**Linear actuator module, 400 mm stroke, 45 mm class**

**Who and why**
- For factories that build and run their own assembly and inspection machines, and repair them too.
- They need a ready straight axis with a moving table, to which they add their own motor, switches and tooling.

**Performance**
- Stroke 400 mm; 5 mm of travel per turn of the input shaft.
- 250 mm/s at 3,000 rpm; 340 N of thrust at the tool face.
- Input torque up to 0.64 N m continuous, with peaks of three times that.
- Payload lying flat: 15 kg, its centre up to 350 mm from the table's middle along the travel.
- Payload upright: 5 kg. The host's motor then has a brake.
- Repeatability ±0.02 mm.

**Size and mass**
- Beam 45 mm wide.
- At most 670 mm long with the shaft, 75 mm wide and 85 mm high.
- At most 5 kg without motor.

**Must fit**
- Motor bracket: 27 mm pilot bore, four M4 screws on 12 × 35 mm.
- Clamp coupling: plain 6 mm shaft, standing out 19 mm.
- Tooling: M5 square nuts in two rows 32 mm apart, two M6 screws 40 mm apart, two 6 mm dowels 65 mm apart.
- Machine frame: M4 square nuts (DIN 562), from one side or from below.

**Surroundings**
- Indoor hall, 10 to 40 °C, with dust and stray chips. No washing down.

**Upkeep**
- The drive can be regreased without taking the module apart.
- Covers, seals and bearings can be replaced separately.

**Business**
- 1,000 modules a year.
- Works cost at most €350.

The designer's answer:

**1. What the axis must carry**

- Thrust: the motor's 0.64 N m gives 2π × 0.9 × 640 / 5 = 724 N through an efficient screw. Peaks reach 2,170 N. The drive line must stand these, not only the 340 N asked.
- Payload: 150 N at 350 mm tips the table with 52.5 N m.

**2. Turning 5 mm a turn into thrust**

- A belt on a 45 mm pulley circumference needs a 9:1 reducer to give 5 mm a turn. It loses on cost and length.
- A sliding screw of about 10 mm mean diameter rubs at π × 10 × 50 = 1,570 mm/s. Its nut wears, and play eats the ±0.02 mm.
- A ball screw wins. It can run back under an upright load, but the host's brake holds that.
- With a 12 mm screw, 10 mm at the root, over a 535 mm span, whirling starts near 4,200 rpm on simple supports. Less 20%, that is 3,370 rpm. A screw with an 8 mm root would stop at 2,700 rpm, below the 3,000 needed.
- Repeatability doesn't need a ground screw, so the cost aim picks a rolled one of grade C7.

**3. Rail outside, screw inside**

- Chips must stay off the screw. Bellows fold to about 80 mm at each end and would break the 670 mm limit. The screw therefore runs inside the beam, and a thin steel band closes the slot for its nut.
- The rail lies on top, with two blocks 73 mm apart. The worse block carries 150 × (350/73 + 0.5) = 794 N. A single block would take the tipping within 31 mm.
- A wide miniature guide is 15 mm high. A common 28 mm guide would raise the tool face from 74 to 87 mm, over the limit.
- The guide blocks are 40 mm wide on a 45 mm beam. The 2.5 mm left beside them can't pass a 5 mm tongue, so thrust leaves through the side.
- A second tongue opposite would balance the pull, but makes the module 80 mm wide. One gives 64 mm.

**4. A beam with a slot in it**

- The beam is 6063-T6 aluminium with about 1,030 mm² of section, so 1.5 kg. In steel it would add 2.8 kg and take the module to 6.9 kg.
- The rail is a wearing part, so its 13 M4 screws hold in a steel nut strip, not in aluminium threads. The strip's slot leaves a roof of 3.25 mm over the passage, and 2.25 mm under each screw tip; this costs stiffness against roll.
- A 1 mm milled edge aligns the rail. The end blocks' dowel holes are reamed from this edge and the rail seat, which sets the screw parallel to the rail.

**5. Past the band**

- The band is 10 × 0.15 mm, held down by two magnet strips. Two rollers in the nut holder lift it 6.15 mm, and the tongue passes beneath.
- Bent to a 35 mm radius, it sees 190,000 × 0.15 / 70 = 407 MPa, under the yield of full-hard 301 spring steel, about 965 MPa. Each pass bends it both ways, so its fatigue life is still to be tested.
- With 15° ramps the whole wave is 104.3 mm long and fits the 105 mm carrier. Felts at the carrier's ends wipe the band and lay it down.

**6. Joining nut and table**

- The nut holder has barrel, tongue and yoke in one piece. At peak the tongue sees 2,170 × 20 / 750 = 58 MPa where it meets the yoke.
- The carrier's tenon fits a 46 mm notch in the saddle with 0.02 mm of play. Left sliding, it would spend half of the ±0.02 mm band. Two M6 screws clamp it endwise, after it has floated 0.2 mm across to find the screw's axis.
- The thrust acts 37 mm from these screws: 27 N m continuous, 81 N m at peak. At 7.5 kN each and friction 0.2, the two faces hold 2 × 1,500 N × 23 mm = 69 N m. Their clamping pressure adds about 36 N m before a face opens.

**7. Bearings and stops**

- Two angular contact bearings, back to back in the drive block, hold the screw without end play. They reach 5 mm into the beam's end, which saves length.
- The far bearing slides in its bore. Over 30 °C the beam outgrows the screw by 535 × 0.000012 × 30 = 0.19 mm.
- At peak, the 6 mm shaft sees 16 × 1,920 / (π × 6³) = 45 MPa.
- TPU tubes round the screw stop the nut or its holder 1 mm beyond each end of the stroke, with 2 mm of rail left past the end seals.

**8. Making 1,000 a year**

- Body and saddle: extruded 6063-T6, milled and anodised. The volume pays for two dies.
- Drive block, far block, carrier and nut holder: milled 6061-T6. Die casting tools would not pay.
- Bearing cap, spacer and end plug: turned stainless 303. Band rollers: turned acetal.
- Clamp covers and wiper caps: moulded acetal. Buffers: moulded TPU.
- Band: slit 301 strip, sheared to length. Clamp plates: laser-cut 304.
- Nut strip: C45 flat bar, milled and tapped. Carrier cover: sawn 6063-T6 flat.

**9. Bought parts**

- Guide with a 24 × 9.5 × 525 mm rail; 12 × 5 ball screw with a trimmed nut flange and machined ends.
- Matched pair 8 × 22 × 7 and one bearing 6 × 17 × 6, all sealed and greased for life.
- Magnet strip, felt, lock nut, circlip, grease nipple, O-ring, plug ball, pins and screws.

The module has no cables or hoses. Motor, brake and switches belong to the host.

**10. Assembly**

1. Press the dowels into the body, glue in the magnets and slide in the nut strip.
2. Push the rail against its edge, tighten its screws to 2.8 N m and run on the guide blocks.
3. Fit plug ball, rollers and O-ring to the nut holder, screw on the carrier, then fit side felts and grease nipple.
4. Screw the holder to the nut. Feed screw and carrier into the body from the drive end.
5. Fit the drive block with its buffer, then bearings, spacer, lock nut and cap. A spanner on the screw's far flats holds it.
6. Fit the far block with its buffer, then bearing, circlip and plug.
7. Thread the band, fit end felts, wiper caps and carrier cover, clamp the band and snap on its covers.
8. Screw on the saddle. Run it to the drive end, where the bearings hold the nut on its axis, and tighten the tenon screws to 9 N m.

**11. Service**

- Grease enters through a 9 mm hole in the saddle's slope and flows through carrier and tongue to the nut.
- The clamp covers come off by hand; with the clamp plates unscrewed, the band draws out endwise. Wiper caps and end felts come off at the carrier's ends.
- Cap and plug open the two bearing seats. To loosen the lock nut, the far block comes off first, so that a spanner reaches the screw's flats.

**12. Check against the brief**

- Stroke: met, 402 mm between stops. Travel per turn: met, 5 mm.
- Speed: met, 250 mm/s at 3,000 rpm, under the 3,370 rpm limit.
- Thrust: met for torque; 340 N needs 0.30 N m before seal friction, of 0.64 available.
- Peak torque: to be tested. Shaft and tongue hold: 45 and 58 MPa are far below yield, about 275 MPa for 6061-T6. The tenon's 69 + 36 = 105 N m beats 81, but a quarter less preload leaves 79: it needs stronger screws or larger faces. The bearings' and nut's ratings are to be confirmed.
- 15 kg at 350 mm: to be tested. Guide life there is estimated at 3,500 km, and less with thrust on top.
- 5 kg upright: met for thrust, with the host's brake; payload and table weigh under (5 + 4.1) × 10 = 91 N, of 724 N.
- Repeatability: to be tested. The yoke also has 0.02 mm of play in the carrier; its four M3 screws hold it by friction up to about 4 × 2,000 × 0.2 = 1,600 N, so a peak can shift it. Dowels must pin it to the carrier.
- Size: met, 601 × 64 × 74 mm of 670 × 75 × 85 mm, on a 45 mm beam. Mass: met, 4.1 of 5 kg.
- Bracket, coupling, tooling and frame: met. 27 mm pilot, M4 on 12 × 35 mm; 6 mm shaft, 19 mm out; M5 slots 32, M6 40, dowels 65 mm apart; M4 slots at side and bottom.
- Temperature: met for growth in length, which the far bearing takes up. How far the steel rail bows the beam has to be worked out.
- Dust and chips: to be tested. The screw is covered, but the rail lies open and relies on the guide's own seals.
- Regreasing: met, unless tooling overhangs the saddle's slope and covers the hole.
- Separate replacement: met for band, covers, end felts and wiper caps. To be tested for the side felts, which lie against the beam, and for the bearings, which sit tight on their journals and need a puller. The guide's maker must say whether its seals come singly.
- Cost: not costed; quotes and machining times must be added up against the €350. The rolled screw, the extrusions and the small moulds serve it.
- Weak spot: the slot and thin roof let the beam twist. A 150 N load 350 mm out sideways is estimated to sink about 1.4 mm, still to be tested. Such loads need a larger class.
- Weak spot: the buffers are sized for a crash at continuous torque. At peak torque one would give about 3 mm, and the guide's end seals would run 1 mm off the rail. Stiffer buffers must stop it within the 2 mm.

design.py (build123d, millimetres) builds the pieces and their assembly, and ends with product, the parts list, where each made piece names the folder of its shop programs. Its other words: bodies: what moves as one, the first standing still; joins: how the copies of a body hold; joints: a tree, each at 0 in the pose drawn; flexible: thin and springy; stops: copies that meet at the end of a range; couples: gears, screws, belts and cables; order: each copy with the way it comes from, and how far; show: about six seconds of the product at work; stands: false if it is held, hung or bolted down; mounted: what a wall, door or bench holds; bends: pressed aside as the other moves; in_place: wound, tied or threaded where it sits; carries: the load of its use; yearly: how many are made in a year; spec: the ratings, loads, sizes and flows of such a product; tools: tool points with their payload; unit: two parts of one bought reducer or screw. Part 1 of 2:

FILE: design.py
"""Ball screw linear module of the 45 mm class: stroke 400, lead 5, sold without a motor.

X runs along the rail, away from the input shaft. Sections are lists of corners (y, z, radius).
"""
import math

from build123d import *


# ---- Threads and holes
PITCH = {2: 0.4, 2.5: 0.45, 3: 0.5, 4: 0.7, 6: 1}  # ISO 261 coarse
TAP_DRILL = {2.5: 2.05, 3: 2.5, 4: 3.3, 6: 5}
CLEAR = {2: 2.2, 2.5: 2.9, 3: 3.4, 4: 4.5, 6: 6.4}  # ISO 273
FINE_PITCH = 1
DRILL_POINT = 140
LEAD_IN = 0.5
FIT_PLAY, PIN_TIGHT = 0.02, 0.02  # of a pilot in its H7 seat; of a pressed dowel pin
SINK_D = 5.6  # head of ISO 10642 M2.5

# ---- Body; its origin is the middle of the square section
BODY_L, BODY_W = 534, 45
END, HALF = BODY_L / 2, BODY_W / 2
TOP_R, FOOT_R = 3.5, 2
SEAT_W, SEAT_Z = 33, 21.5
RAIL_EDGE_H = 1  # milled reference edge for the rail
FLUTE_W, FLUTE_Z, FLUTE_LEAN = 2.5, 20.8, 0.5
AXIS_Y, AXIS_Z = 3, HALF
PASSAGE_Y, PASSAGE_W, PASSAGE_H, PASSAGE_R = 4, 29.5, 27.5, 4
SLOT_W = 6
TEE = dict(mouth=5, lip=2, room=7.4, depth=4.5)  # for DIN 562 M4 square nuts
RAIL_TEE = dict(TEE, lip=1.8, room=8.4)  # for the nut strip; the roof under it carries the roll moment
TIP_D, TIP_DEPTH = 4.8, 5.5  # pockets in that slot's floor for the tips of the rail screws
ENTRY_L, ENTRY_W = 22, 10
DIE_R = 0.4
PORTS = [(y, z) for y in (-17.5, 17.5) for z in (-17, 17)]
PORT_THREAD = 12
BLOCK_PINS = [(-15.5, z) for z in (-9, 9)]  # reamed from the rail's seat and reference edge
BLOCK_PIN_D, BLOCK_PIN_L, BLOCK_PIN_DEPTH = 4, 16, 8  # ISO 2338

RAIL_L, RAIL_W, RAIL_H, RAIL_X = 525, 24, 9.5, -2
RAIL_PITCH, RAIL_SCREWS, RAIL_FIRST = 40, 13, 25
RAIL_BORE_D, RAIL_BORE_DEPTH = 8, 4.5
RAIL_HOLES = [RAIL_FIRST - RAIL_L / 2 + k * RAIL_PITCH for k in range(RAIL_SCREWS)]
RAIL_Z = AXIS_Z + SEAT_Z
RACE_Y, RACE_Z, RACE_D, RETURN_Y = 12.3, 7, 2.4, 16.5
GUIDE_L, GUIDE_W, GUIDE_TOP, GUIDE_FOOT, GUIDE_PLAY = 31.3, 40, 15, 4.4, 0.05
GUIDE_X = (-36.5, 36.5)
GUIDE_HOLES = [(x, y) for x in (-7.5, 7.5) for y in (-14, 14)]
GUIDE_THREAD = 3.6
RETURN_L, SEAL_L, RETURN_DROP = 5.8, 1.6, 0.3
SEAL_SCREWS, SEAL_SCREW_L = [(-14.5, 10.5), (14.5, 10.5)], 10
UNDERSEAL_W, UNDERSEAL_T, DOVETAIL_W, DOVETAIL_H = 4, 0.8, 2, 1.2
UNDERSEAL_Y = (RAIL_W + UNDERSEAL_W) / 2 + GUIDE_PLAY
STRIP_L, STRIP_W, STRIP_T, NECK_W, NECK_H = 496, 8, 3.8, 4.6, 1.5  # slides into the extruded slot with play all round

# ---- Sealing band
BAND_W, BAND_T, BAND_L = 10, 0.15, 576
BAND_Y = HALF - BAND_T
BAND_WAY = 10.5
MAGNET_W, MAGNET_T = 2, 1.5
BAND_R, BAND_SLOPE = 35, 15  # the wave that travels with the carrier

# ---- End blocks; the origin is on the face that meets the body
BLOCK_L, BLOCK_Y = 24, 29.5
BLOCK_KNEE_Y, BLOCK_KNEE_R, BLOCK_TIP_Z, BLOCK_TIP_R = 19, 10, 19, 1
BLOCK_LIFT = 0.5  # only the body lies on the host's table
SPIGOT_L, SPIGOT_PLAY = 12, 0.4  # carries the buffer and leads the block onto its dowels
BLOCK_HOLE_D, BLOCK_BORE_D, BLOCK_BORE_DEPTH = 4.8, 8, 8
RECESS_W = 24
CLAMP_X, CLAMP_Z, CLAMP_THREAD = BLOCK_L / 2, (-7, 7), (6.5, 8)
CATCH_L, CATCH_DEPTH, CATCH_W, CATCH_R = 1.2, 0.6, 1.5, 6
BRACKET_HOLES = [(AXIS_Y + y, z) for y in (-6, 6) for z in (-17.5, 17.5)]  # M4 for the motor bracket
BRACKET_THREAD = (8, 10.5)
PLATE_L, PLATE_W, PLATE_T, PLATE_R = 16, 20, 2, 1.5
HOOD_WALL, HOOD_PLAY, HOOD_DRAFT, HOOD_R = 1, 0.1, 1, 0.4
BARB, BARB_H, BARB_LAND = 0.5, 1.4, 0.3
ARM_W, ARM_SLIT = 4, 1.2
HOOD_H = BLOCK_Y - BAND_Y

# ---- Ball screw and its bearings; places are along the module
SCREW_D, LEAD, ROOT_D, TRACK_R = 12, 5, 10, 1.3
SHAFT_D, SHAFT_OUT = 6, 19  # plain h7, for a clamp coupling
JOURNAL_TIGHT = 0.006  # k5
FIXED_BORE, FIXED_D, FIXED_W = 8, 22, 7  # sealed bearings 708A, back to back
FAR_BORE, FAR_D, FAR_W = 6, 17, 6  # sealed bearing 606
BALLS, RACE_PLAY = 8, 0.01
BEARING_SEAL_T, BEARING_SEAL_SUNK, BEARING_SEAL_GAP = 0.6, 0.3, 0.05
FIXED_DEPTH = 29
DRIVE_FACE = -END - BLOCK_L
FIXED_X = DRIVE_FACE + FIXED_DEPTH
PAIR_X = FIXED_X - 2 * FIXED_W
FAR_X, FAR_JOURNAL, FAR_COLLAR_D, FAR_COLLAR_L = END + 6, 9, 8, 1
RUNOUT_D, RUNOUT_L = 9.6, 6  # under the track's root, so that the nut winds on from its sleeve
RUNOUT_X = FAR_X - FAR_COLLAR_L - RUNOUT_L
FLATS_AF, FLATS_L = 8, 5  # a spanner holds the screw here while the lock nut is tightened
CLIP_GROOVE_D, CLIP_GROOVE_W, CLIP_T, CLIP_D = 5.7, 0.8, 0.7, 8.4  # DIN 471 6 x 0.7
SPACER_D, SPACER_BORE, SPACER_L = 12, 8.1, 1.5
LOCK_THREAD_L, LOCK_NUT_L = 9, 6.5
CAP_D, CAP_OUT, CAP_HEAD = 27, 4, 3.4
CAP_L = PAIR_X - DRIVE_FACE + CAP_OUT
CAP_THREAD, PLUG_THREAD = 24, 20  # each core clears its bearing
FINE_TAP_DEPTH, FINE_CORE_DEPTH = 9.4, 11  # the tap runs three pitches past the last full turn of cap or plug
CAP_NOSE_D, CAP_NOSE_L, CAP_NOSE_LEAD = FIXED_D - FIT_PLAY, 8.6, 0.3
CAP_RELIEF_D, CAP_RELIEF_W = 22.4, 2
CAP_ROOM_D, CAP_ROOM_L, CAP_HOLE = 18, 15, 6.5
SPANNER_D, SPANNER_DEPTH, SPANNER_R = 2.5, 1.8, 10
PLUG_L, PLUG_RELIEF_D = 7, 18.4
PLUG_D, PLUG_HEAD, PLUG_SEAT_D, PLUG_SPANNER_R = 22, 1.5, 22.4, 5

# ---- Ball nut and its holder; x counts from the middle of the carriage, y and z from the screw, but TONGUE_Y and GREASE_Y from the middle of the body
NUT_D, NUT_L, FLANGE_T = 22, 40, 6
NUT_HOLES = [(y, z) for y in (-10, 10) for z in (-10, 10)]
NUT_THREAD = (7, 9)
HOLDER_W, HOLDER_R = 26, 3
HOLDER_FRONT, HOLDER_BACK, HOLDER_BORE_L, HOLDER_HOLE = -15, 25, 35, 13
TONGUE_L, TONGUE_T, TONGUE_Y = 30, 5, 28
YOKE_L, YOKE_BORE_D, YOKE_GRIP, YOKE_THREAD = 70, 5.8, 3, (6, 7)
YOKE_SCREWS = [(x, z) for x in (-30, 30) for z in (-9, 9)]
PIN_D, PIN_L, PUNCH_D = 2.5, 20, 2  # ISO 2338
BALL_D, BALL_TIGHT, BALL_Z = 2.5, 0.05, 11.5
GREASE_D, GREASE_Y, GREASE_Z, OUTLET_D = 2, 26, 9, 2.5
FEED_D, FEED_DEPTH = 3, 35.4
RING_BORE, RING_CORD, RING_SEAT_D, RING_SEAT_DEPTH = 3, 1, 5.2, 0.8  # O-ring 3 x 1

# ---- Carrier; y and z count from the middle of the body
CARRIAGE_L = 105
CARRIER_IN, CARRIER_OUT, CARRIER_H = 23, 40, 28
CHIN_Z, CHIN_ANGLE = 5.5, 30
CHIN_Y = CHIN_Z * math.tan(math.radians(CHIN_ANGLE))
NOTCH_L, TENON_Z = 46, 30
TENON_L = NOTCH_L - FIT_PLAY  # over its thrust faces
SEAM_W, SEAM_DEPTH, SEAM_R = 1, 2, 1.5
SCORE_Z, SCORE_DEPTH = 9, 0.4
TUNNEL_Y, TUNNEL_R, WINDOW_L, WINDOW_R = 30, 2.5, 42, 3
ROLLER_D, ROLLER_BORE, ROLLER_L, ROLLER_X, ROLLER_Y = 5, 2.6, 10.2, (-20, 20), 26
PIN_DEPTH, BALL_DEPTH = (CARRIER_H + PIN_L) / 2, (CARRIER_H + BALL_D) / 2 - BALL_Z
LID_W, LID_T, LID_X = 10, 3, (-25, 25)
LID_L = CARRIAGE_L - 1  # its sawn ends stand clear of the wiper caps
NIPPLE_Y, NIPPLE_THREAD = 33.5, (6.5, 8)
NIPPLE_AF, NIPPLE_H, NIPPLE_L = 7, 3, 6  # DIN 3405 A M6
WIPER_T, WIPER_R, WIPER_EDGE_R = 2, 3, 0.6
WIPER_SCREWS, WIPER_THREAD = [(28, -9.5), (28, 9.5)], (7, 8.5)
NOSE_L, NOSE_T, NOSE_PLAY = 2.5, 2, 0.15
FELT_T, FELT_SQUEEZE, SIDE_FELT_W, END_FELT_W = 2, 0.3, 1.5, 3
FELT_Y = HALF + FELT_T - FELT_SQUEEZE

# ---- Saddle; its origin is the middle of the face that lies on the guide blocks
SADDLE_Z = RAIL_Z + GUIDE_TOP
SADDLE_W, SADDLE_T = 48, 15
LEG_IN, LEG_KNEE, LEG_FOOT = 23.5, -3, -22
DATUM_H = 3  # shoulder for the guide blocks
NOTCH_Z = -6
TOOL_TEE, TOOL_TEE_Y = dict(mouth=5.5, lip=1.8, room=8.5, depth=6), (16, -16)  # for DIN 562 M5 square nuts
SADDLE_HOLES = [(at + x, y) for at in GUIDE_X for x, y in GUIDE_HOLES]
SADDLE_BORE_D, SADDLE_GRIP = 6.5, 5
TOOL_THREAD_X, DOWEL_X, DOWEL_D, DOWEL_DEPTH = (-20, 20), (-32.5, 32.5), 6, (5, 5.6)
REAM_STOCK = 0.2
ACCESS_D = 9
BOLT_Y, BOLT_Z, BOLT_BORE_D, BOLT_BORE_DEPTH = 31.5, -12.5, 11, 7
TENON_BOLT_Z = SADDLE_Z + BOLT_Z - AXIS_Z
TENON_THREAD = (15, 17)

# ---- Travel
STROKE, OVERTRAVEL = 400, 1  # the buffers meet with 2 mm of rail left beyond the end seals
CARRIAGE_X = 19
TRAVEL = [RAIL_X + way * (STROKE / 2 + OVERTRAVEL) - CARRIAGE_X for way in (-1, 1)]
BUFFER_L = END - SPIGOT_L - (CARRIAGE_X + TRAVEL[1] + HOLDER_BACK)
BUFFER_D, BUFFER_BORE = (23, 22), (13.2, 14)  # at root and tip
STEM_L, BEAD, BEAD_AT, GROOVE_D, GROOVE_W = 6, 0.4, 3.5, 18.2, 2

UP, DOWN = (Align.CENTER, Align.CENTER, Align.MIN), (Align.CENTER, Align.CENTER, Align.MAX)


# ---- Sections

def tee(mouth, lip, room, depth):
    """Corners of a T-slot as (across, into the face, radius)."""
    side = [(mouth / 2, 0), (mouth / 2, lip), (room / 2, lip), (room / 2, depth)]
    return [(-a, d, DIE_R) for a, d in side] + [(a, d, DIE_R) for a, d in side[::-1]]


def oblong(u, v, w, h, r):
    return [(u + a * w / 2, v + b * h / 2, r) for a, b in ((-1, -1), (1, -1), (1, 1), (-1, 1))]


def body_section(stock=0):
    """A square with the band's rebate at +Y and a T-slot in the other three sides. stock lies on the rail's seat and reference edge."""
    edge, datum = SEAT_W / 2, stock - RAIL_W / 2
    rebate = [(BAND_Y - MAGNET_T, BAND_WAY / 2, 0), (HALF, BAND_WAY / 2, DIE_R)]
    shoulder = [(HALF, HALF, TOP_R - 0.1), (edge + FLUTE_W, HALF, 0), (edge + FLUTE_W - FLUTE_LEAN, FLUTE_Z, DIE_R),
                (edge, FLUTE_Z, DIE_R)]
    seat = [(edge, SEAT_Z + stock, 0), *[(-a, SEAT_Z - d, r) if d else (-a, SEAT_Z + stock, 0) for a, d, r in tee(**RAIL_TEE)],
            (datum, SEAT_Z + stock, 0), (datum, SEAT_Z + RAIL_EDGE_H, 0), (-edge, SEAT_Z + RAIL_EDGE_H, DIE_R)]
    return [*rebate, *shoulder, *seat, *[(-y, z, r) for y, z, r in shoulder[::-1]],
            *[(d - HALF, -a, r) for a, d, r in tee(**TEE)], (-HALF, -HALF, FOOT_R),
            *[(a, d - HALF, r) for a, d, r in tee(**TEE)], (HALF, -HALF, FOOT_R),
            *[(y, -z, r) for y, z, r in rebate[::-1]]]


def saddle_section(stock=0):
    """An L with two T-slots. stock lies on the tool face, the block seat and its shoulder."""
    edge, top, datum = SADDLE_W / 2, SADDLE_T + stock, GUIDE_W / 2 - stock
    slots = [(y - a, SADDLE_T - d, r) if d else (y - a, top, 0) for y in TOOL_TEE_Y for a, d, r in tee(**TOOL_TEE)]
    lean = (CARRIER_OUT - edge) / (SADDLE_T - LEG_KNEE)
    return [(-edge, -stock, 0), (datum, -stock, 0), (datum, -DATUM_H, 0), (LEG_IN, -DATUM_H, 1), (LEG_IN, LEG_FOOT, DIE_R),
            (CARRIER_OUT, LEG_FOOT, DIE_R), (CARRIER_OUT, LEG_KNEE, 1), (edge - lean * stock, top, 0), *slots, (-edge, top, 0)]


BLOCK_SECTION = [(-HALF, BLOCK_LIFT - HALF, FOOT_R), (BLOCK_KNEE_Y, BLOCK_LIFT - HALF, BLOCK_KNEE_R), (BLOCK_Y, -BLOCK_TIP_Z, BLOCK_TIP_R),
                 (BLOCK_Y, BLOCK_TIP_Z, BLOCK_TIP_R), (BLOCK_KNEE_Y, HALF, BLOCK_KNEE_R), (-HALF, HALF, TOP_R)]
PASSAGE_SECTION = oblong(PASSAGE_Y, 0, PASSAGE_W, PASSAGE_H, PASSAGE_R)
SPIGOT_SECTION = oblong(PASSAGE_Y, 0, PASSAGE_W - 2 * SPIGOT_PLAY, PASSAGE_H - 2 * SPIGOT_PLAY, PASSAGE_R - SPIGOT_PLAY)
CARRIER_SECTION = [(CARRIER_IN, -CARRIER_H / 2, 0), (CARRIER_OUT - CHIN_Y, -CARRIER_H / 2, 0),
                   (CARRIER_OUT, CHIN_Z - CARRIER_H / 2, 0), (CARRIER_OUT, TENON_Z, 0), (CARRIER_IN, TENON_Z, 0)]

BAND_LIFT = ROLLER_Y + ROLLER_D / 2 - BAND_Y
BAND_ANGLE = math.radians(BAND_SLOPE)
BAND_RAMP = (BAND_LIFT - 2 * BAND_R * (1 - math.cos(BAND_ANGLE))) / math.sin(BAND_ANGLE)
BAND_WAVE = ROLLER_X[1] + 2 * BAND_R * math.sin(BAND_ANGLE) + BAND_RAMP * math.cos(BAND_ANGLE)
# Each straight run of the band, and the turn that follows it
BAND_RUNS = [(BAND_L / 2 + CARRIAGE_X - BAND_WAVE, BAND_SLOPE), (BAND_RAMP, -BAND_SLOPE), (2 * ROLLER_X[1], -BAND_SLOPE),
             (BAND_RAMP, BAND_SLOPE), (BAND_L / 2 - CARRIAGE_X - BAND_WAVE, 0)]


# ---- Features

def outline(corners):
    with BuildSketch() as shape:
        Polygon(*[c[:2] for c in corners], align=None)
        for radius in sorted({r for _, _, r in corners if r}):
            spots = [Vector(u, v) for u, v, r in corners if r == radius]
            fillet([p for p in shape.vertices() if any((Vector(p) - s).length < 1e-6 for s in spots)], radius)
    return shape.sketch


def facing(at, out):
    """A place on a face, with its z pointing out of the material."""
    return Plane(origin=at, z_dir=out).location


def point_length(d):
    return d / 2 / math.tan(math.radians(DRILL_POINT / 2))


def drilling(d, depth, wide=0, wide_depth=0):
    """A blind hole down from z = 0 with its drill point; its upper part may be tapped or reamed wider."""
    with BuildPart() as hole:
        with BuildSketch(Plane.XZ):
            Polygon((0, 0), (0, -depth - point_length(d)), (d / 2, -depth), (d / 2, 0), align=None)
        revolve(axis=Axis.Z)
        if wide:
            Cylinder(wide / 2, wide_depth, align=DOWN)
    return hole.part


def tapping(size, thread, depth):
    return drilling(TAP_DRILL[size], depth, size, thread)


def mouth(d, size=LEAD_IN):
    """The lead-in chamfer of a hole."""
    with BuildPart() as cone:
        Cone(d / 2, d / 2 + size, size, align=DOWN)
    return cone.part


def felt_step():
    """The step round the inner face of carrier and yoke, in which the felt strips lie."""
    with BuildSketch() as step:
        Rectangle(CARRIAGE_L, CARRIER_H)
        Rectangle(CARRIAGE_L - 2 * END_FELT_W, CARRIER_H - 2 * SIDE_FELT_W, mode=Mode.SUBTRACT)
    return step.sketch


# ---- Made pieces

def make_body():
    with BuildPart() as body:
        with BuildSketch(Plane.YZ):
            add(outline(body_section()))
            add(outline(PASSAGE_SECTION), mode=Mode.SUBTRACT)
            with Locations(*PORTS):
                Circle(TAP_DRILL[4] / 2, mode=Mode.SUBTRACT)
        extrude(amount=END, both=True)
        # Slot for the nut holder's tongue
        with Locations((0, HALF, 0)):
            Box(BODY_L, HALF, SLOT_W, mode=Mode.SUBTRACT)
        # Nut entries of the three T-slots
        for out, level, slot in (((0, 0, 1), SEAT_Z, RAIL_TEE), ((0, -1, 0), HALF, TEE), ((0, 0, -1), HALF, TEE)):
            with BuildSketch(Plane((-END, 0, 0), (1, 0, 0), out).offset(level)):
                SlotOverall(2 * ENTRY_L, ENTRY_W)
            extrude(amount=-slot["depth"], mode=Mode.SUBTRACT)
        # Pockets for the tips of the rail screws
        with Locations(*[(RAIL_X + x, 0, SEAT_Z) for x in RAIL_HOLES]):
            Cylinder(TIP_D / 2, TIP_DEPTH, align=DOWN, mode=Mode.SUBTRACT)
        with Locations(*[facing((way * END, y, z), (way, 0, 0)) for way in (-1, 1) for y, z in PORTS]):
            Cylinder(4 / 2, PORT_THREAD, align=DOWN, mode=Mode.SUBTRACT)
        with Locations(*[facing((way * END, y, z), (way, 0, 0)) for way in (-1, 1) for y, z in BLOCK_PINS]):
            add(drilling(BLOCK_PIN_D - REAM_STOCK, BLOCK_PIN_DEPTH, BLOCK_PIN_D - PIN_TIGHT, BLOCK_PIN_DEPTH), mode=Mode.SUBTRACT)
            add(mouth(BLOCK_PIN_D - PIN_TIGHT), mode=Mode.SUBTRACT)
    return body.part


def make_nut_strip():
    with BuildPart() as strip:
        Box(STRIP_L, STRIP_W, STRIP_T - NECK_H, align=DOWN)
        # The neck stands in the slot's mouth and lengthens the threads
        Box(STRIP_L, NECK_W, NECK_H, align=UP)
        with GridLocations(RAIL_PITCH, 0, RAIL_SCREWS, 1):
            Hole(4 / 2)
    return strip.part


def end_block(way, seat_d, thread_d):
    """What both end blocks have; way is the side of the body that the block stands on."""
    out = (way, 0, 0)
    with BuildPart() as block:
        with BuildSketch(Plane.YZ):
            add(outline(BLOCK_SECTION))
        extrude(amount=way * BLOCK_L)
        with BuildSketch(Plane.YZ):
            add(outline(SPIGOT_SECTION))
        extrude(amount=-way * SPIGOT_L)
        chamfer(block.faces().sort_by(Axis((0, 0, 0), out))[0].edges(), LEAD_IN)
        with Locations(*[facing((way * BLOCK_L, y, z), out) for y, z in PORTS]):
            CounterBoreHole(BLOCK_HOLE_D / 2, BLOCK_BORE_D / 2, BLOCK_BORE_DEPTH)
        # Dowel holes 4 H7 place the bearing seat
        with Locations(*[facing((way * BLOCK_L, y, z), out) for y, z in BLOCK_PINS]):
            Hole(BLOCK_PIN_D / 2)
        with Locations(*[facing((0, y, z), (-way, 0, 0)) for y, z in BLOCK_PINS]):
            add(mouth(BLOCK_PIN_D), mode=Mode.SUBTRACT)
        # Fine thread in front of the bearing seat
        with Locations(facing((way * BLOCK_L, AXIS_Y, 0), out)):
            for d, depth in ((thread_d - FINE_PITCH, FINE_CORE_DEPTH), (thread_d, FINE_TAP_DEPTH)):
                Cylinder(d / 2, depth, align=DOWN, mode=Mode.SUBTRACT)
            with Locations((0, 0, -FINE_CORE_DEPTH)):
                add(mouth(seat_d), mode=Mode.SUBTRACT)
        with Locations(facing((-way * SPIGOT_L, AXIS_Y, 0), (-way, 0, 0))):
            CounterSinkHole(FAR_D / 2, FAR_D / 2 + LEAD_IN, counter_sink_angle=90)
            # Groove for the buffer's bead
            with Locations((0, 0, -BEAD_AT)):
                Cylinder(GROOVE_D / 2, GROOVE_W, mode=Mode.SUBTRACT)
        # Recess for the band clamp, with a catch for its cover in each wall
        floor = Plane((way * CLAMP_X, BAND_Y, 0), (1, 0, 0), (0, 1, 0))
        with BuildSketch(floor):
            Rectangle(BLOCK_L, RECESS_W)
        extrude(amount=HOOD_H, mode=Mode.SUBTRACT)
        with BuildSketch(floor):
            RectangleRounded(CATCH_L + 2 * CATCH_R, RECESS_W + 2 * CATCH_DEPTH, CATCH_R)
        extrude(amount=CATCH_W, mode=Mode.SUBTRACT)
        with Locations(*[facing((way * CLAMP_X, BAND_Y, z), (0, 1, 0)) for z in CLAMP_Z]):
            add(tapping(3, *CLAMP_THREAD), mode=Mode.SUBTRACT)
    return block.part


def make_drive_block():
    with BuildPart() as block:
        add(end_block(-1, FIXED_D, CAP_THREAD))
        # Seat 22 H7 for the bearing pair and the nose of their cap
        with Locations(facing((-BLOCK_L, AXIS_Y, 0), (-1, 0, 0))):
            Cylinder(FIXED_D / 2, FIXED_DEPTH, align=DOWN, mode=Mode.SUBTRACT)
        with Locations(*[facing((-BLOCK_L, y, z), (-1, 0, 0)) for y, z in BRACKET_HOLES]):
            add(tapping(4, *BRACKET_THREAD), mode=Mode.SUBTRACT)
    return block.part


def make_far_block():
    with BuildPart() as block:
        add(end_block(1, FAR_D, PLUG_THREAD))
        with Locations(facing((BLOCK_L, AXIS_Y, 0), (1, 0, 0))):
            Cylinder(PLUG_SEAT_D / 2, PLUG_HEAD, align=DOWN, mode=Mode.SUBTRACT)
    return block.part


def make_bearing_cap():
    """Its nose, at z = 0, fits the bearing seat and clamps the outer rings; so centred, its head is the pilot of the motor bracket."""
    neck, start = CAP_L - CAP_HEAD, (CAP_THREAD - CAP_NOSE_D) / 2
    with BuildPart() as cap:
        with BuildSketch(Plane.XZ):
            Polygon((CAP_ROOM_D / 2, 0), (CAP_NOSE_D / 2 - CAP_NOSE_LEAD, 0), (CAP_NOSE_D / 2, CAP_NOSE_LEAD),
                    (CAP_NOSE_D / 2, CAP_NOSE_L - start), (CAP_THREAD / 2, CAP_NOSE_L), (CAP_THREAD / 2, neck - CAP_RELIEF_W),
                    (CAP_RELIEF_D / 2, neck - CAP_RELIEF_W), (CAP_RELIEF_D / 2, neck), (CAP_D / 2, neck), (CAP_D / 2, CAP_L - LEAD_IN),
                    (CAP_D / 2 - LEAD_IN, CAP_L), (CAP_HOLE / 2, CAP_L), (CAP_HOLE / 2, CAP_ROOM_L), (CAP_ROOM_D / 2, CAP_ROOM_L), align=None)
        revolve(axis=Axis.Z)
        with Locations((-SPANNER_R, 0, CAP_L), (SPANNER_R, 0, CAP_L)):
            add(drilling(SPANNER_D, SPANNER_DEPTH), mode=Mode.SUBTRACT)
    return cap.part


def make_spacer():
    with BuildPart() as spacer:
        Cylinder(SPACER_D / 2, SPACER_L, align=UP)
        Hole(SPACER_BORE / 2)
    return spacer.part


def make_end_plug():
    """Unscrews to give access to the far bearing; its inner end is at z = 0."""
    neck, start = PLUG_L - PLUG_HEAD, (PLUG_THREAD - PLUG_RELIEF_D) / 2
    with BuildPart() as plug:
        with BuildSketch(Plane.XZ):
            Polygon((0, 0), (PLUG_RELIEF_D / 2, 0), (PLUG_THREAD / 2, start), (PLUG_THREAD / 2, neck - CAP_RELIEF_W),
                    (PLUG_RELIEF_D / 2, neck - CAP_RELIEF_W), (PLUG_RELIEF_D / 2, neck), (PLUG_D / 2, neck), (PLUG_D / 2, PLUG_L), (0, PLUG_L), align=None)
        revolve(axis=Axis.Z)
        with Locations((-PLUG_SPANNER_R, 0, PLUG_L), (PLUG_SPANNER_R, 0, PLUG_L)):
            add(drilling(SPANNER_D, SPANNER_DEPTH), mode=Mode.SUBTRACT)
    return plug.part


def make_buffer():
    """A tube of polyurethane, Shore 64 D, round the screw; its shoulder is at z = 0, and a bead keeps it in its block."""
    stem = FAR_D / 2
    with BuildPart() as buffer:
        with BuildSketch(Plane.XZ):
            Polygon((BUFFER_BORE[0] / 2, -STEM_L), (stem - LEAD_IN, -STEM_L), (stem, -BEAD_AT - 2 * BEAD), (stem + BEAD, -BEAD_AT),
                    (stem + BEAD, BEAD - BEAD_AT), (stem, 2 * BEAD - BEAD_AT), (stem, 0), (BUFFER_D[0] / 2, 0),
                    (BUFFER_D[0] / 2, STEM_L / 2), (BUFFER_D[1] / 2, BUFFER_L), (BUFFER_BORE[1] / 2, BUFFER_L), align=None)
        revolve(axis=Axis.Z)
    return buffer.part


def make_clamp_plate():
    with BuildPart() as plate:
        with BuildSketch():
            RectangleRounded(PLATE_L, PLATE_W, PLATE_R)
            with Locations(*[(0, z) for z in CLAMP_Z]):
                Circle(CLEAR[3] / 2, mode=Mode.SUBTRACT)
        extrude(amount=PLATE_T)
    return plate.part


def make_clamp_cover():
    """A hood over the band clamp, with its rim at z = 0; the band enters at +X. A thumb snaps it in; slid 2 mm endwise, it lifts off."""
    width = RECESS_W - 2 * HOOD_PLAY
    with BuildPart() as hood:
        Box(BLOCK_L, width, BARB_H, align=UP)
        extrude(hood.faces().sort_by(Axis.Z)[-1], HOOD_H - BARB_H, taper=HOOD_DRAFT)
        fillet(hood.faces().sort_by(Axis.Z)[-1].edges(), HOOD_R)
        with BuildSketch():
            Rectangle(BLOCK_L - 2 * HOOD_WALL, width - 2 * HOOD_WALL)
        extrude(amount=HOOD_H - HOOD_WALL, taper=HOOD_DRAFT, mode=Mode.SUBTRACT)
        fillet(hood.edges(Select.LAST).filter_by_position(Axis.Z, BARB_H, HOOD_H), HOOD_WALL / 2)
        # Two slits in each side wall free a snap arm, which carries a barb
        with GridLocations(ARM_W + ARM_SLIT, width, 2, 2):
            Box(ARM_SLIT, 4 * HOOD_WALL, HOOD_H - HOOD_WALL, align=UP, mode=Mode.SUBTRACT)
        with BuildSketch(Plane.YZ):
            Polygon((width / 2, 0), (width / 2 + BARB, BARB_H - BARB_LAND), (width / 2 + BARB, BARB_H), (width / 2, BARB_H), align=None)
            mirror(about=Plane.YZ)
        extrude(amount=ARM_W / 2, both=True)
        with Locations((BLOCK_L / 2, 0, 0)):
            Box(4 * HOOD_WALL, BAND_WAY, 2 * BAND_T, align=UP, mode=Mode.SUBTRACT)
    return hood.part


def make_band():
    """Slit precision strip with rounded edges, flat when free; drawn as it lies, lifted over the carrier's rollers."""
    with BuildPart() as band:
        with BuildSketch():
            with BuildLine():
                ends = []
                for side in (-BAND_T / 2, BAND_T / 2):
                    start = at = Vector(-BAND_L / 2, BAND_T / 2 + side)
                    way = Vector(1, 0)
                    for run, turn in BAND_RUNS:
                        at = Line(at, at + way * run) @ 1
                        if turn:
                            arc = JernArc(at, way, BAND_R - side * math.copysign(1, turn), turn)
                            at, way = arc @ 1, arc % 1
                    ends.append((start, at))
                for a, b in zip(*ends):
                    Line(a, b)
            make_face()
        extrude(amount=BAND_W / 2, both=True)
    return band.part


def make_nut_holder():
    """A barrel for the nut, a tongue through the body's slot, and a yoke that is screwed into the carrier; all one piece."""
    inner, joint = CARRIER_IN - AXIS_Y, TUNNEL_Y - AXIS_Y
    outward = (Align.CENTER, Align.MIN, Align.CENTER)
    with BuildPart() as holder:
        with Locations((0, inner, 0)):
            Box(YOKE_L - FIT_PLAY, joint - inner, CARRIER_H, align=outward)
        chamfer(holder.faces().sort_by(Axis.Y)[-1].edges().filter_by(Axis.Z), LEAD_IN)
        # The band rises between the yoke's arms and crosses the tongue in a channel
        with BuildSketch(Plane.XZ.offset(-joint)):
            with GridLocations(YOKE_L, 0, 2, 1):
                RectangleRounded(YOKE_L - TONGUE_L, BAND_WAY, TUNNEL_R)
        extrude(amount=joint - inner, mode=Mode.SUBTRACT)
        with Locations((0, TONGUE_Y - AXIS_Y, 0)):
            Box(YOKE_L, TUNNEL_Y - TONGUE_Y, BAND_WAY, align=outward, mode=Mode.SUBTRACT)
        with BuildSketch(Plane.XZ.offset(-inner)):
            add(felt_step())
        extrude(amount=CARRIER_IN - FELT_Y, mode=Mode.SUBTRACT)
        Box(TONGUE_L, inner, TONGUE_T, align=outward)
        with BuildSketch(Plane.YZ.offset(HOLDER_FRONT)):
            RectangleRounded(HOLDER_W, HOLDER_W, HOLDER_R)
        extrude(amount=HOLDER_BACK - HOLDER_FRONT)
        # Seat 22 H7 for the ball nut
        with Locations(facing((HOLDER_FRONT, 0, 0), (-1, 0, 0))):
            CounterBoreHole(HOLDER_HOLE / 2, NUT_D / 2, HOLDER_BORE_L)
            add(mouth(NUT_D), mode=Mode.SUBTRACT)
        with Locations(*[facing((HOLDER_FRONT, y, z), (-1, 0, 0)) for y, z in NUT_HOLES]):
            add(tapping(3, *NUT_THREAD), mode=Mode.SUBTRACT)
        with Locations(*[facing((x, inner, z), (0, -1, 0)) for x, z in YOKE_SCREWS]):
            CounterBoreHole(CLEAR[3] / 2, YOKE_BORE_D / 2, joint - inner - YOKE_GRIP)
        # The roller pins go in from above; a punch drives them out from below
        with Locations(*[(x, ROLLER_Y - AXIS_Y, CARRIER_H / 2) for x in ROLLER_X]):
            add(drilling(PIN_D - REAM_STOCK / 2, PIN_DEPTH + 1, PIN_D - PIN_TIGHT, PIN_DEPTH), mode=Mode.SUBTRACT)
            Hole(PUNCH_D / 2)
        # Grease way: in through an O-ring at the joint face, down under a plug ball, and along the tongue to the nut
        with Locations(facing((0, joint, GREASE_Z), (0, 1, 0))):
            add(drilling(GREASE_D, TUNNEL_Y - GREASE_Y, RING_SEAT_D, RING_SEAT_DEPTH), mode=Mode.SUBTRACT)
        with Locations((0, GREASE_Y - AXIS_Y, CARRIER_H / 2)):
            add(drilling(BALL_D - REAM_STOCK, CARRIER_H / 2 + 1, BALL_D - BALL_TIGHT, BALL_DEPTH), mode=Mode.SUBTRACT)
        # The nut's body closes this drilling where it enters the barrel
        with Locations(facing((0, -HOLDER_W / 2, 0), (0, -1, 0))):
            add(drilling(FEED_D, FEED_DEPTH), mode=Mode.SUBTRACT)
    return holder.part


def make_carrier():
    inner, outer = Plane.XZ.offset(-CARRIER_IN), Plane.XZ.offset(-CARRIER_OUT)
    with BuildPart() as carrier:
        with BuildSketch(Plane.YZ):
            add(outline(CARRIER_SECTION))
            with Locations((CARRIER_OUT, SCORE_Z)):
                RegularPolygon(SCORE_DEPTH, 4, mode=Mode.SUBTRACT)
            with Locations((CARRIER_OUT, 0)):
                Rectangle(2 * LID_T, BAND_WAY, mode=Mode.SUBTRACT)
        extrude(amount=CARRIAGE_L / 2, both=True)
        # Shoulders beside the tenon
        with BuildSketch(Plane.XY.offset(CARRIER_H / 2)):
            with GridLocations(CARRIAGE_L, 0, 2, 1):
                Rectangle(CARRIAGE_L - TENON_L, 3 * CARRIER_OUT)
        extrude(amount=TENON_Z, mode=Mode.SUBTRACT)
        chamfer(carrier.faces().sort_by(Axis.Z)[-1].edges().filter_by(Axis.Y), LEAD_IN)
        # The tenon's thrust faces are relieved along their outer edge, which leaves an open seam
        with BuildSketch(outer):
            with Locations((0, CARRIER_H)), GridLocations(CARRIAGE_L, 0, 2, 1):
                RectangleRounded(CARRIAGE_L - NOTCH_L + 2 * SEAM_W, CARRIER_H, SEAM_R)
        extrude(amount=SEAM_DEPTH, mode=Mode.SUBTRACT)
        # Seat 70 H7 for the yoke, whose ends take the thrust, and a tunnel for the band
        with BuildSketch(inner):
            Rectangle(YOKE_L, CARRIER_H)
            Rectangle(CARRIAGE_L, BAND_WAY)
        extrude(amount=CARRIER_IN - TUNNEL_Y, mode=Mode.SUBTRACT)
        with BuildSketch(inner):
            add(felt_step())
        extrude(amount=CARRIER_IN - FELT_Y, mode=Mode.SUBTRACT)
        # Window through which the band is led over the rollers
        with BuildSketch(outer):
            RectangleRounded(WINDOW_L, BAND_WAY, WINDOW_R)
        extrude(amount=CARRIER_OUT - TUNNEL_Y, mode=Mode.SUBTRACT)
        with Locations(*[facing((x, TUNNEL_Y, z), (0, -1, 0)) for x, z in YOKE_SCREWS]):
            add(tapping(3, *YOKE_THREAD), mode=Mode.SUBTRACT)
        with Locations(*[facing((way * TENON_L / 2, BOLT_Y, TENON_BOLT_Z), (way, 0, 0)) for way in (-1, 1)]):
            add(tapping(6, *TENON_THREAD), mode=Mode.SUBTRACT)
        with Locations(*[facing((x, CARRIER_OUT, 0), (0, 1, 0)) for x in LID_X]):
            Hole(2.5 / 2)
        with Locations(*[facing((way * CARRIAGE_L / 2, y, z), (way, 0, 0)) for way in (-1, 1) for y, z in WIPER_SCREWS]):
            add(tapping(2.5, *WIPER_THREAD), mode=Mode.SUBTRACT)
        # Grease way from the nipple down to the yoke
        with Locations((0, NIPPLE_Y, TENON_Z)):
            add(tapping(6, *NIPPLE_THREAD), mode=Mode.SUBTRACT)
            add(drilling(GREASE_D, TENON_Z - GREASE_Z + GREASE_D), mode=Mode.SUBTRACT)
        with Locations(facing((0, TUNNEL_Y, GREASE_Z), (0, -1, 0))):
            add(drilling(OUTLET_D, NIPPLE_Y - TUNNEL_Y), mode=Mode.SUBTRACT)
    return carrier.part


def make_carrier_cover():
    with BuildPart() as lid:
        Box(LID_L, LID_W, LID_T, align=DOWN)
        with Locations(*[(x, 0, 0) for x in LID_X]):
            CounterSinkHole(CLEAR[2.5] / 2, SINK_D / 2, counter_sink_angle=90)
    return lid.part


def make_band_roller():
    with BuildPart() as roller:
        Cylinder(ROLLER_D / 2, ROLLER_L, align=UP)
        Hole(ROLLER_BORE / 2)
    return roller.part


def make_wiper_cap():
    """Lies on the carrier at z = 0; x is the distance from the middle of the body."""
    side = [(CARRIER_IN, -CARRIER_H / 2, 1), (CARRIER_OUT - CHIN_Y, -CARRIER_H / 2, WIPER_R), (CARRIER_OUT, CHIN_Z - CARRIER_H / 2, WIPER_R)]
    with BuildPart() as cap:
        with BuildSketch():
            add(outline(side + [(u, -v, r) for u, v, r in side[::-1]]))
        extrude(amount=WIPER_T)
        fillet(cap.faces().sort_by(Axis.Z)[-1].edges(), WIPER_EDGE_R)
        # A key locates it in the tunnel, and backs the felt that wipes the band and lays it down
        with Locations((FELT_Y + NOSE_T / 2, 0, 0)):
            Box(NOSE_T, BAND_WAY - 2 * NOSE_PLAY, NOSE_L, align=DOWN)
        with Locations(*[(y, z, WIPER_T) for y, z in WIPER_SCREWS]):
            CounterSinkHole(CLEAR[2.5] / 2, SINK_D / 2, counter_sink_angle=90)
    return cap.part


def make_saddle():
    with BuildPart() as saddle:
        with BuildSketch(Plane.YZ):
            add(outline(saddle_section()))
        extrude(amount=CARRIAGE_L / 2, both=True)
        with Locations((0, CARRIER_OUT, NOTCH_Z)):
            Box(NOTCH_L, CARRIER_OUT, -LEG_FOOT, align=DOWN, mode=Mode.SUBTRACT)
        with Locations(*[(x, y, SADDLE_T) for x, y in SADDLE_HOLES]):
            CounterBoreHole(CLEAR[3] / 2, SADDLE_BORE_D / 2, SADDLE_T - SADDLE_GRIP)
        # Payload: two M6 threads and two dowel holes 6 H7
        with Locations(*[(x, 0, SADDLE_T) for x in TOOL_THREAD_X]):
            Hole(6 / 2)
        with Locations(*[(x, 0, SADDLE_T) for x in DOWEL_X]):
            add(drilling(DOWEL_D - REAM_STOCK, DOWEL_DEPTH[1], DOWEL_D, DOWEL_DEPTH[0]), mode=Mode.SUBTRACT)
            add(mouth(DOWEL_D), mode=Mode.SUBTRACT)
        with Locations((0, NIPPLE_Y, 0)):
            Hole(ACCESS_D / 2)
        # A screw from each end clamps a wall of the notch to the tenon; the play in its hole lets the nut find its axis first
        with Locations(*[facing((way * CARRIAGE_L / 2, BOLT_Y, BOLT_Z), (way, 0, 0)) for way in (-1, 1)]):
            CounterBoreHole(CLEAR[6] / 2, BOLT_BORE_D / 2, BOLT_BORE_DEPTH, CARRIAGE_L / 3)
    return saddle.part


# ---- Bought pieces

def make_rail():
    with BuildPart() as rail:
        with BuildSketch(Plane.YZ) as section:
            Rectangle(RAIL_W, RAIL_H, align=(Align.CENTER, Align.MIN))
            chamfer(section.vertices(), 0.3)
            with Locations(*[(way * RACE_Y, RACE_Z) for way in (-1, 1)]):
                Circle(RACE_D / 2, mode=Mode.SUBTRACT)
        extrude(amount=RAIL_L / 2, both=True)
        with Locations(*[(x, 0, RAIL_H) for x in RAIL_HOLES]):
            CounterBoreHole(CLEAR[4] / 2, RAIL_BORE_D / 2, RAIL_BORE_DEPTH)
    return rail.part


def guide_section(top, corner):
    with BuildSketch() as section:
        with Locations((0, GUIDE_FOOT)):
            Rectangle(GUIDE_W, top - GUIDE_FOOT, align=(Align.CENTER, Align.MIN))
        chamfer(section.vertices().group_by(Axis.Y)[-1], corner)
        Rectangle(RAIL_W + 2 * GUIDE_PLAY, 2 * (RAIL_H + GUIDE_PLAY), mode=Mode.SUBTRACT)
        with Locations(*[(way * RACE_Y, RACE_Z) for way in (-1, 1)]):
            Circle(RACE_D / 2 - GUIDE_PLAY)
    return section.sketch


def dovetail():
    """Keeps a bottom seal in its guide block."""
    return outline([(-DOVETAIL_W / 4, 0, 0), (DOVETAIL_W / 4, 0, 0), (DOVETAIL_W / 2, DOVETAIL_H, 0), (-DOVETAIL_W / 2, DOVETAIL_H, 0)])


def make_guide_block():
    with BuildPart() as block:
        with BuildSketch(Plane.YZ):
            add(guide_section(GUIDE_TOP, LEAD_IN))
            with Locations((-RETURN_Y, RACE_Z), (RETURN_Y, RACE_Z)):
                Circle(RACE_D / 2 + 0.1, mode=Mode.SUBTRACT)
            with Locations((-UNDERSEAL_Y, GUIDE_FOOT), (UNDERSEAL_Y, GUIDE_FOOT)):
                add(dovetail(), mode=Mode.SUBTRACT)
        extrude(amount=GUIDE_L / 2, both=True)
        with Locations(*[(x, y, GUIDE_TOP) for x, y in GUIDE_HOLES]):
            Hole(3 / 2, GUIDE_THREAD)
        with Locations(*[facing((way * GUIDE_L / 2, y, z), (way, 0, 0)) for way in (-1, 1) for y, z in SEAL_SCREWS]):
            Hole(2 / 2, GUIDE_THREAD)
    return block.part


def make_return_cap():
    with BuildPart() as cap:
        with BuildSketch(Plane.YZ):
            add(guide_section(GUIDE_TOP - RETURN_DROP, 1))
            with Locations(*SEAL_SCREWS):
                Circle(CLEAR[2] / 2, mode=Mode.SUBTRACT)
        extrude(amount=RETURN_L)
        # Channels that turn the balls into the return bores
        with BuildSketch(Plane.YZ):
            with Locations(*[(way * (RETURN_Y - RACE_D / 2), RACE_Z) for way in (-1, 1)]):
                SlotCenterToCenter(RACE_D, RACE_D + 0.2)
        extrude(amount=RETURN_L - 2, mode=Mode.SUBTRACT)
    return cap.part


def make_end_seal():
    with BuildPart() as seal:
        with BuildSketch(Plane.YZ):
            add(guide_section(GUIDE_TOP - RETURN_DROP, 1))
            with Locations(*SEAL_SCREWS):
                Circle(CLEAR[2] / 2, mode=Mode.SUBTRACT)
        extrude(amount=SEAL_L)
    return seal.part


def make_bottom_seal():
    with BuildPart() as seal:
        with BuildSketch(Plane.YZ):
            Rectangle(UNDERSEAL_W, UNDERSEAL_T, align=(Align.CENTER, Align.MAX))
            add(dovetail())
        extrude(amount=GUIDE_L / 2, both=True)
    return seal.part


def make_magnet_strip():
    with BuildPart() as strip:
        Box(BODY_L - 1, MAGNET_T, MAGNET_W)
    return strip.part


def make_felt(length, width):
    """Drawn at its free thickness; its back is at y = 0."""
    with BuildPart() as felt:
        Box(length, FELT_T, width, align=(Align.CENTER, Align.MAX, Align.CENTER))
    return felt.part


def ball_track():
    """One right-handed turn of the ball groove."""
    radius = ROOT_D / 2 + TRACK_R
    with BuildPart() as turn:
        with BuildLine():
            Helix(LEAD, LEAD, radius)
        with BuildSketch(Plane.XZ):
            with Locations((radius, 0)):
                Circle(TRACK_R)
        sweep(is_frenet=True)
    return turn.part


def make_ball_screw():
    """Along z, with the input shaft at -Z. The rolled track runs out through both shoulders."""
    steps = [(SHAFT_D, DRIVE_FACE - SHAFT_OUT), (FIXED_BORE, PAIR_X - LOCK_THREAD_L), (FIXED_BORE + JOURNAL_TIGHT, PAIR_X),
             (SCREW_D, FIXED_X), (RUNOUT_D, RUNOUT_X), (FAR_COLLAR_D, FAR_X - FAR_COLLAR_L), (FAR_BORE + JOURNAL_TIGHT, FAR_X),
             (CLIP_GROOVE_D, FAR_X + FAR_W), (FAR_BORE, FAR_X + FAR_W + CLIP_GROOVE_W), (0, FAR_X + FAR_JOURNAL)]
    with BuildPart() as screw:
        for (d, start), (_, end) in zip(steps, steps[1:]):
            with Locations((0, 0, start)):
                Cylinder(d / 2, end - start, align=UP)
        rims = screw.edges().filter_by(GeomType.CIRCLE).group_by(Axis.Z)
        chamfer([rims[0][0], rims[1].sort_by(SortBy.RADIUS)[-1], rims[-1][0]], LEAD_IN)
        with Locations((0, 0, RUNOUT_X + RUNOUT_L / 2)), GridLocations(2 * FLATS_AF, 0, 2, 1):
            Box(FLATS_AF, RUNOUT_D, FLATS_L, mode=Mode.SUBTRACT)
        turns = math.ceil((RUNOUT_X - FIXED_X) / LEAD) + 1
        with Locations(*[Location((0, 0, FIXED_X + (k - 0.5) * LEAD), (0, 0, 90)) for k in range(turns)]):
            add(ball_track(), mode=Mode.SUBTRACT, clean=False)
    return screw.part


def make_ball_nut():
    """Ordered with its flange cut down to pass through the body; the flange's seat is at x = 0."""
    with BuildPart() as nut:
        with BuildSketch(Plane.YZ):
            RectangleRounded(HOLDER_W, HOLDER_W, HOLDER_R)
            with Locations(*NUT_HOLES):
                Circle(CLEAR[3] / 2, mode=Mode.SUBTRACT)
        extrude(amount=-FLANGE_T)
        with BuildSketch(Plane.YZ):
            Circle(NUT_D / 2 - 0.02)
        extrude(amount=NUT_L - FLANGE_T)
        chamfer(nut.faces().sort_by(Axis.X)[-1].edges(), LEAD_IN)
        with Locations(facing((0, 0, 0), (1, 0, 0))):
            Hole(SCREW_D / 2 + 0.05)
        with Locations(facing((-HOLDER_FRONT, 0, 0), (0, 1, 0))):
            Cylinder(GREASE_D / 2, NUT_D, align=UP, mode=Mode.SUBTRACT)
    return nut.part


def ball_circle(bore, outside):
    """Radii of a bearing's pitch circle and of its balls."""
    return (bore + outside) / 4, (outside - bore) / 8


def make_inner_ring(bore, outside, width):
    circle, ball = ball_circle(bore, outside)
    with BuildPart() as ring:
        Cylinder(circle - 0.8 * ball, width, align=UP)
        Hole(bore / 2)
        with Locations((0, 0, width / 2)):
            Torus(circle, ball + RACE_PLAY, mode=Mode.SUBTRACT)
    return ring.part


def make_ball_cage(bore, outside, width):
    circle, ball = ball_circle(bore, outside)
    with BuildPart() as cage:
        with Locations((0, 0, width / 2)):
            Cylinder(circle + ball / 3, ball)
            Hole(circle - ball / 3)
            with PolarLocations(circle, BALLS):
                Sphere(ball)
    return cage.part


def make_outer_ring(bore, outside, width):
    circle, ball = ball_circle(bore, outside)
    with BuildPart() as ring:
        Cylinder(outside / 2, width, align=UP)
        chamfer(ring.edges().filter_by(GeomType.CIRCLE), 0.3)
        Hole(circle + 0.8 * ball)
        with Locations((0, 0, width / 2)):
            Torus(circle, ball + RACE_PLAY, mode=Mode.SUBTRACT)
    return ring.part


def make_bearing_seal(bore, outside):
    """Sits in the outer ring, and keeps the bearing's grease in."""
    circle, ball = ball_circle(bore, outside)
    with BuildPart() as seal:
        Cylinder(circle + 0.8 * ball, BEARING_SEAL_T, align=UP)
        Hole(circle - 0.8 * ball + BEARING_SEAL_GAP)
    return seal.part


def seal_places(width):
    return [Pos(0, 0, z) for z in (BEARING_SEAL_SUNK, width - BEARING_SEAL_SUNK - BEARING_SEAL_T)]


def make_lock_nut():
    """Self-locking, M8 x 1, 13 across flats."""
    with BuildPart() as nut:
        with BuildSketch():
            RegularPolygon(13 / 2, 6, major_radius=False)
        extrude(amount=4.5)
        Cylinder(12.5 / 2, LOCK_NUT_L, align=UP)
        Hole(FIXED_BORE / 2)
    return nut.part


def make_circlip():
    with BuildPart() as clip:
        with BuildSketch():
            Circle(CLIP_D / 2)
            with Locations((CLIP_D / 2, -1.6), (CLIP_D / 2, 1.6)):
                Circle(1.2)
                Circle(0.6, mode=Mode.SUBTRACT)
            Circle(CLIP_GROOVE_D / 2, mode=Mode.SUBTRACT)
            Rectangle(CLIP_D, 1, align=(Align.MIN, Align.CENTER), mode=Mode.SUBTRACT)
        extrude(amount=CLIP_T)
    return clip.part


def make_grease_nipple():
    with BuildPart() as nipple:
        with BuildSketch():
            RegularPolygon(NIPPLE_AF / 2, 6, major_radius=False)
        extrude(amount=NIPPLE_H - 1)
        Cylinder(NIPPLE_AF / 2 - 0.1, NIPPLE_H, align=UP)
        Cylinder(6 / 2, NIPPLE_L, align=DOWN)
        with Locations((0, 0, NIPPLE_H)):
            CounterSinkHole(GREASE_D / 2, NIPPLE_AF / 2 - 0.7, counter_sink_angle=120)
    return nipple.part


def make_plug_ball():
    with BuildPart() as ball:
        Sphere(BALL_D / 2)
    return ball.part


def make_grease_ring():
    with BuildPart() as ring:
        Torus((RING_BORE + RING_CORD) / 2, RING_CORD / 2)
    return ring.part


def make_dowel_pin(d, length):
    with BuildPart() as pin:
        Cylinder(d / 2, length, align=UP)
        chamfer(pin.edges().filter_by(GeomType.CIRCLE), d / 10)
    return pin.part


def socket_screw(profile, key, depth):
    """A screw from its half section, listed from the tip up, with a hexagon socket in its top."""
    top = profile[-1][1]
    with BuildPart() as screw:
        with BuildSketch(Plane.XZ):
            Polygon((0, profile[0][1]), *profile, (0, top), align=None)
        revolve(axis=Axis.Z)
        with BuildSketch(Plane.XY.offset(top)):
            RegularPolygon(key / 2, 6, major_radius=False)
        extrude(amount=-depth, mode=Mode.SUBTRACT)
    return screw.part


def screw_tip(d, length):
    return [(0.38 * d, -length), (d / 2, 0.12 * d - length)]


def make_cap_screw(d, length, head, key):
    return socket_screw([*screw_tip(d, length), (d / 2, 0), (head / 2, 0), (head / 2, 0.9 * d), (0.45 * head, d)], key, 0.55 * d)


def make_button_screw(d, length, key):
    return socket_screw([*screw_tip(d, length), (d / 2, 0), (0.95 * d, 0), (0.95 * d, 0.1 * d), (0.8 * d, 0.3 * d), (0.45 * d, 0.55 * d)], key, d / 3)


def make_sunk_screw(d, length, key):
    return socket_screw([*screw_tip(d, length), (d / 2, -0.62 * d), (1.12 * d, 0)], key, 0.44 * d)

if __name__ == "__main__":
    TO_FAR, TO_DRIVE, TO_BAND = Rot(0, 90, 0), Rot(0, -90, 0), Rot(-90, 0, 0)  # where a piece's z points
    middle = Pos(0, 0, AXIS_Z)
    axis = Pos(0, AXIS_Y, AXIS_Z)
    carrier_at = Pos(CARRIAGE_X, 0, AXIS_Z)
    nut_at = Pos(CARRIAGE_X, AXIS_Y, AXIS_Z)
    saddle_at = Pos(CARRIAGE_X, 0, SADDLE_Z)
    rail_at = Pos(RAIL_X, 0, RAIL_Z)
    guides = [Pos(CARRIAGE_X + x, 0, RAIL_Z) for x in GUIDE_X]
    guide_ends = [at * Rot(0, 0, turn) * Pos(GUIDE_L / 2, 0, 0) for at in guides for turn in (180, 0)]
    clamps = [middle * Pos(way * (END + CLAMP_X), BAND_Y, 0) * TO_BAND * Rot(0, 0, turn) for way, turn in ((-1, 0), (1, 180))]
    wipers = [carrier_at * Plane((way * CARRIAGE_L / 2, 0, 0), (0, 1, 0), (way, 0, 0)).location for way in (-1, 1)]
    pair = [axis * Pos(FIXED_X - k * FIXED_W, 0, 0) * TO_DRIVE for k in range(2)]
    both_ends = ((-1, TO_DRIVE), (1, TO_FAR))

    rail_screw, block_screw = make_cap_screw(4, 10, 7, 3), make_cap_screw(4, 25, 7, 3)
    saddle_screw, flange_screw = make_cap_screw(3, 8, 5.5, 2.5), make_cap_screw(3, 12, 5.5, 2.5)
    sunk_screw, seal_screw = make_sunk_screw(2.5, 8, 1.5), make_button_screw(2, SEAL_SCREW_L, 1.3)
    clamp_screw, tenon_screw, yoke_screw = make_button_screw(3, 8, 2), make_cap_screw(6, 35, 10, 5), make_cap_screw(3, 8, 5.5, 2.5)
    block_dowel, roller_pin = make_dowel_pin(BLOCK_PIN_D, BLOCK_PIN_L), make_dowel_pin(PIN_D, PIN_L)
    fixed_seal, far_seal = make_bearing_seal(FIXED_BORE, FIXED_D), make_bearing_seal(FAR_BORE, FAR_D)
    side_felt, end_felt = make_felt(CARRIAGE_L - 2 * END_FELT_W, SIDE_FELT_W), make_felt(END_FELT_W, CARRIER_H)
    guide_block, return_cap, end_seal, bottom_seal = make_guide_block(), make_return_cap(), make_end_seal(), make_bottom_seal()
    inner_ring, ball_cage, outer_ring = (make(FIXED_BORE, FIXED_D, FIXED_W) for make in (make_inner_ring, make_ball_cage, make_outer_ring))
    magnet_strip, buffer, roller = make_magnet_strip(), make_buffer(), make_band_roller()
    clamp_plate, clamp_cover, wiper_cap = make_clamp_plate(), make_clamp_cover(), make_wiper_cap()

    assembly = Compound(children=[
        middle * make_body(),  # Body-1
        *[middle * Pos(0, BAND_Y - MAGNET_T / 2, way * (BAND_WAY - MAGNET_W) / 2) * magnet_strip for way in (-1, 1)],  # Magnet strip
        rail_at * Pos(RAIL_HOLES[RAIL_SCREWS // 2], 0, -RAIL_TEE["lip"]) * make_nut_strip(),  # Nut strip-1
        rail_at * make_rail(),  # Rail-1
        *[rail_at * Pos(x, 0, RAIL_H - RAIL_BORE_DEPTH) * rail_screw for x in RAIL_HOLES],  # Rail screw
        *[middle * Pos(way * (END - BLOCK_PIN_DEPTH), y, z) * out * block_dowel for way, out in both_ends for y, z in BLOCK_PINS],  # Block dowel
        middle * Pos(-END, 0, 0) * make_drive_block(),  # Drive block-1
        middle * Pos(END, 0, 0) * make_far_block(),  # Far block-1
        *[middle * Pos(way * (END + BLOCK_L - BLOCK_BORE_DEPTH), y, z) * out * block_screw for way, out in both_ends for y, z in PORTS],  # Block screw
        *[axis * Pos(way * (END - SPIGOT_L), 0, 0) * out * Rot(180, 0, 0) * buffer for way, out in both_ends],  # Buffer
        axis * TO_FAR * make_ball_screw(),  # Ball screw-1
        *[at * inner_ring for at in pair],  # Fixed bearing inner ring
        *[at * ball_cage for at in pair],  # Fixed bearing balls
        *[at * outer_ring for at in pair],  # Fixed bearing outer ring
        *[at * side * fixed_seal for at in pair for side in seal_places(FIXED_W)],  # Fixed bearing seal
        axis * Pos(PAIR_X, 0, 0) * TO_DRIVE * make_spacer(),  # Spacer-1
        axis * Pos(PAIR_X - SPACER_L, 0, 0) * TO_DRIVE * make_lock_nut(),  # Lock nut-1
        axis * Pos(PAIR_X, 0, 0) * TO_DRIVE * make_bearing_cap(),  # Bearing cap-1
        axis * Pos(FAR_X, 0, 0) * TO_FAR * make_inner_ring(FAR_BORE, FAR_D, FAR_W),  # Far bearing inner ring-1
        axis * Pos(FAR_X, 0, 0) * TO_FAR * make_ball_cage(FAR_BORE, FAR_D, FAR_W),  # Far bearing balls-1
        axis * Pos(FAR_X, 0, 0) * TO_FAR * make_outer_ring(FAR_BORE, FAR_D, FAR_W),  # Far bearing outer ring-1
        *[axis * Pos(FAR_X, 0, 0) * TO_FAR * side * far_seal for side in seal_places(FAR_W)],  # Far bearing seal
        axis * Pos(FAR_X + FAR_W, 0, 0) * TO_FAR * make_circlip(),  # Circlip-1
        axis * Pos(END + BLOCK_L - PLUG_L, 0, 0) * TO_FAR * make_end_plug(),  # End plug-1
        middle * Pos(0, BAND_Y, 0) * make_band(),  # Band-1
        *[at * Pos(0, 0, BAND_T) * clamp_plate for at in clamps],  # Clamp plate
        *[at * Pos(0, z, BAND_T + PLATE_T) * clamp_screw for at in clamps for z in CLAMP_Z],  # Clamp screw
        *[at * clamp_cover for at in clamps],  # Clamp cover
        *[at * guide_block for at in guides],  # Guide block
        *[at * return_cap for at in guide_ends],  # Return cap
        *[at * Pos(RETURN_L, 0, 0) * end_seal for at in guide_ends],  # End seal
        *[at * Pos(RETURN_L + SEAL_L, y, z) * TO_FAR * seal_screw for at in guide_ends for y, z in SEAL_SCREWS],  # Seal screw
        *[at * Pos(0, way * UNDERSEAL_Y, GUIDE_FOOT) * bottom_seal for at in guides for way in (-1, 1)],  # Bottom seal
        nut_at * Pos(HOLDER_FRONT, 0, 0) * make_ball_nut(),  # Ball nut-1
        nut_at * make_nut_holder(),  # Nut holder-1
        *[nut_at * Pos(HOLDER_FRONT - FLANGE_T, y, z) * TO_DRIVE * flange_screw for y, z in NUT_HOLES],  # Flange screw
        carrier_at * Pos(0, GREASE_Y, BALL_Z) * make_plug_ball(),  # Plug ball-1
        carrier_at * Pos(0, TUNNEL_Y - RING_SEAT_DEPTH / 2, GREASE_Z) * TO_BAND * make_grease_ring(),  # Grease ring-1
        carrier_at * make_carrier(),  # Carrier-1
        *[carrier_at * facing((x, TUNNEL_Y - YOKE_GRIP, z), (0, -1, 0)) * yoke_screw for x, z in YOKE_SCREWS],  # Yoke screw
        *[carrier_at * Pos(0, FELT_Y, way * (CARRIER_H - SIDE_FELT_W) / 2) * side_felt for way in (-1, 1)],  # Side felt
        *[carrier_at * Pos(way * (CARRIAGE_L - END_FELT_W) / 2, FELT_Y, 0) * end_felt for way in (-1, 1)],  # End felt
        *[carrier_at * Pos(x, ROLLER_Y, -PIN_L / 2) * roller_pin for x in ROLLER_X],  # Roller pin
        *[carrier_at * Pos(x, ROLLER_Y, -ROLLER_L / 2) * roller for x in ROLLER_X],  # Band roller
        carrier_at * Pos(0, NIPPLE_Y, TENON_Z) * make_grease_nipple(),  # Grease nipple-1
        carrier_at * Pos(0, CARRIER_OUT, 0) * TO_BAND * make_carrier_cover(),  # Carrier cover-1
        *[carrier_at * Pos(x, CARRIER_OUT, 0) * TO_BAND * sunk_screw for x in LID_X],  # Cover screw
        *[at * wiper_cap for at in wipers],  # Wiper cap
        *[at * Pos(y, z, WIPER_T) * sunk_screw for at in wipers for y, z in WIPER_SCREWS],  # Wiper screw
        saddle_at * make_saddle(),  # Saddle-1
        *[saddle_at * Pos(x, y, SADDLE_GRIP) * saddle_screw for x, y in SADDLE_HOLES],  # Saddle screw
        *[saddle_at * Pos(way * (CARRIAGE_L / 2 - BOLT_BORE_DEPTH), BOLT_Y, BOLT_Z) * out * tenon_screw for way, out in both_ends],  # Tenon screw
    ])


def copies(name, last, first=1):
    return [f"{name}-{k}" for k in range(first, last + 1)]
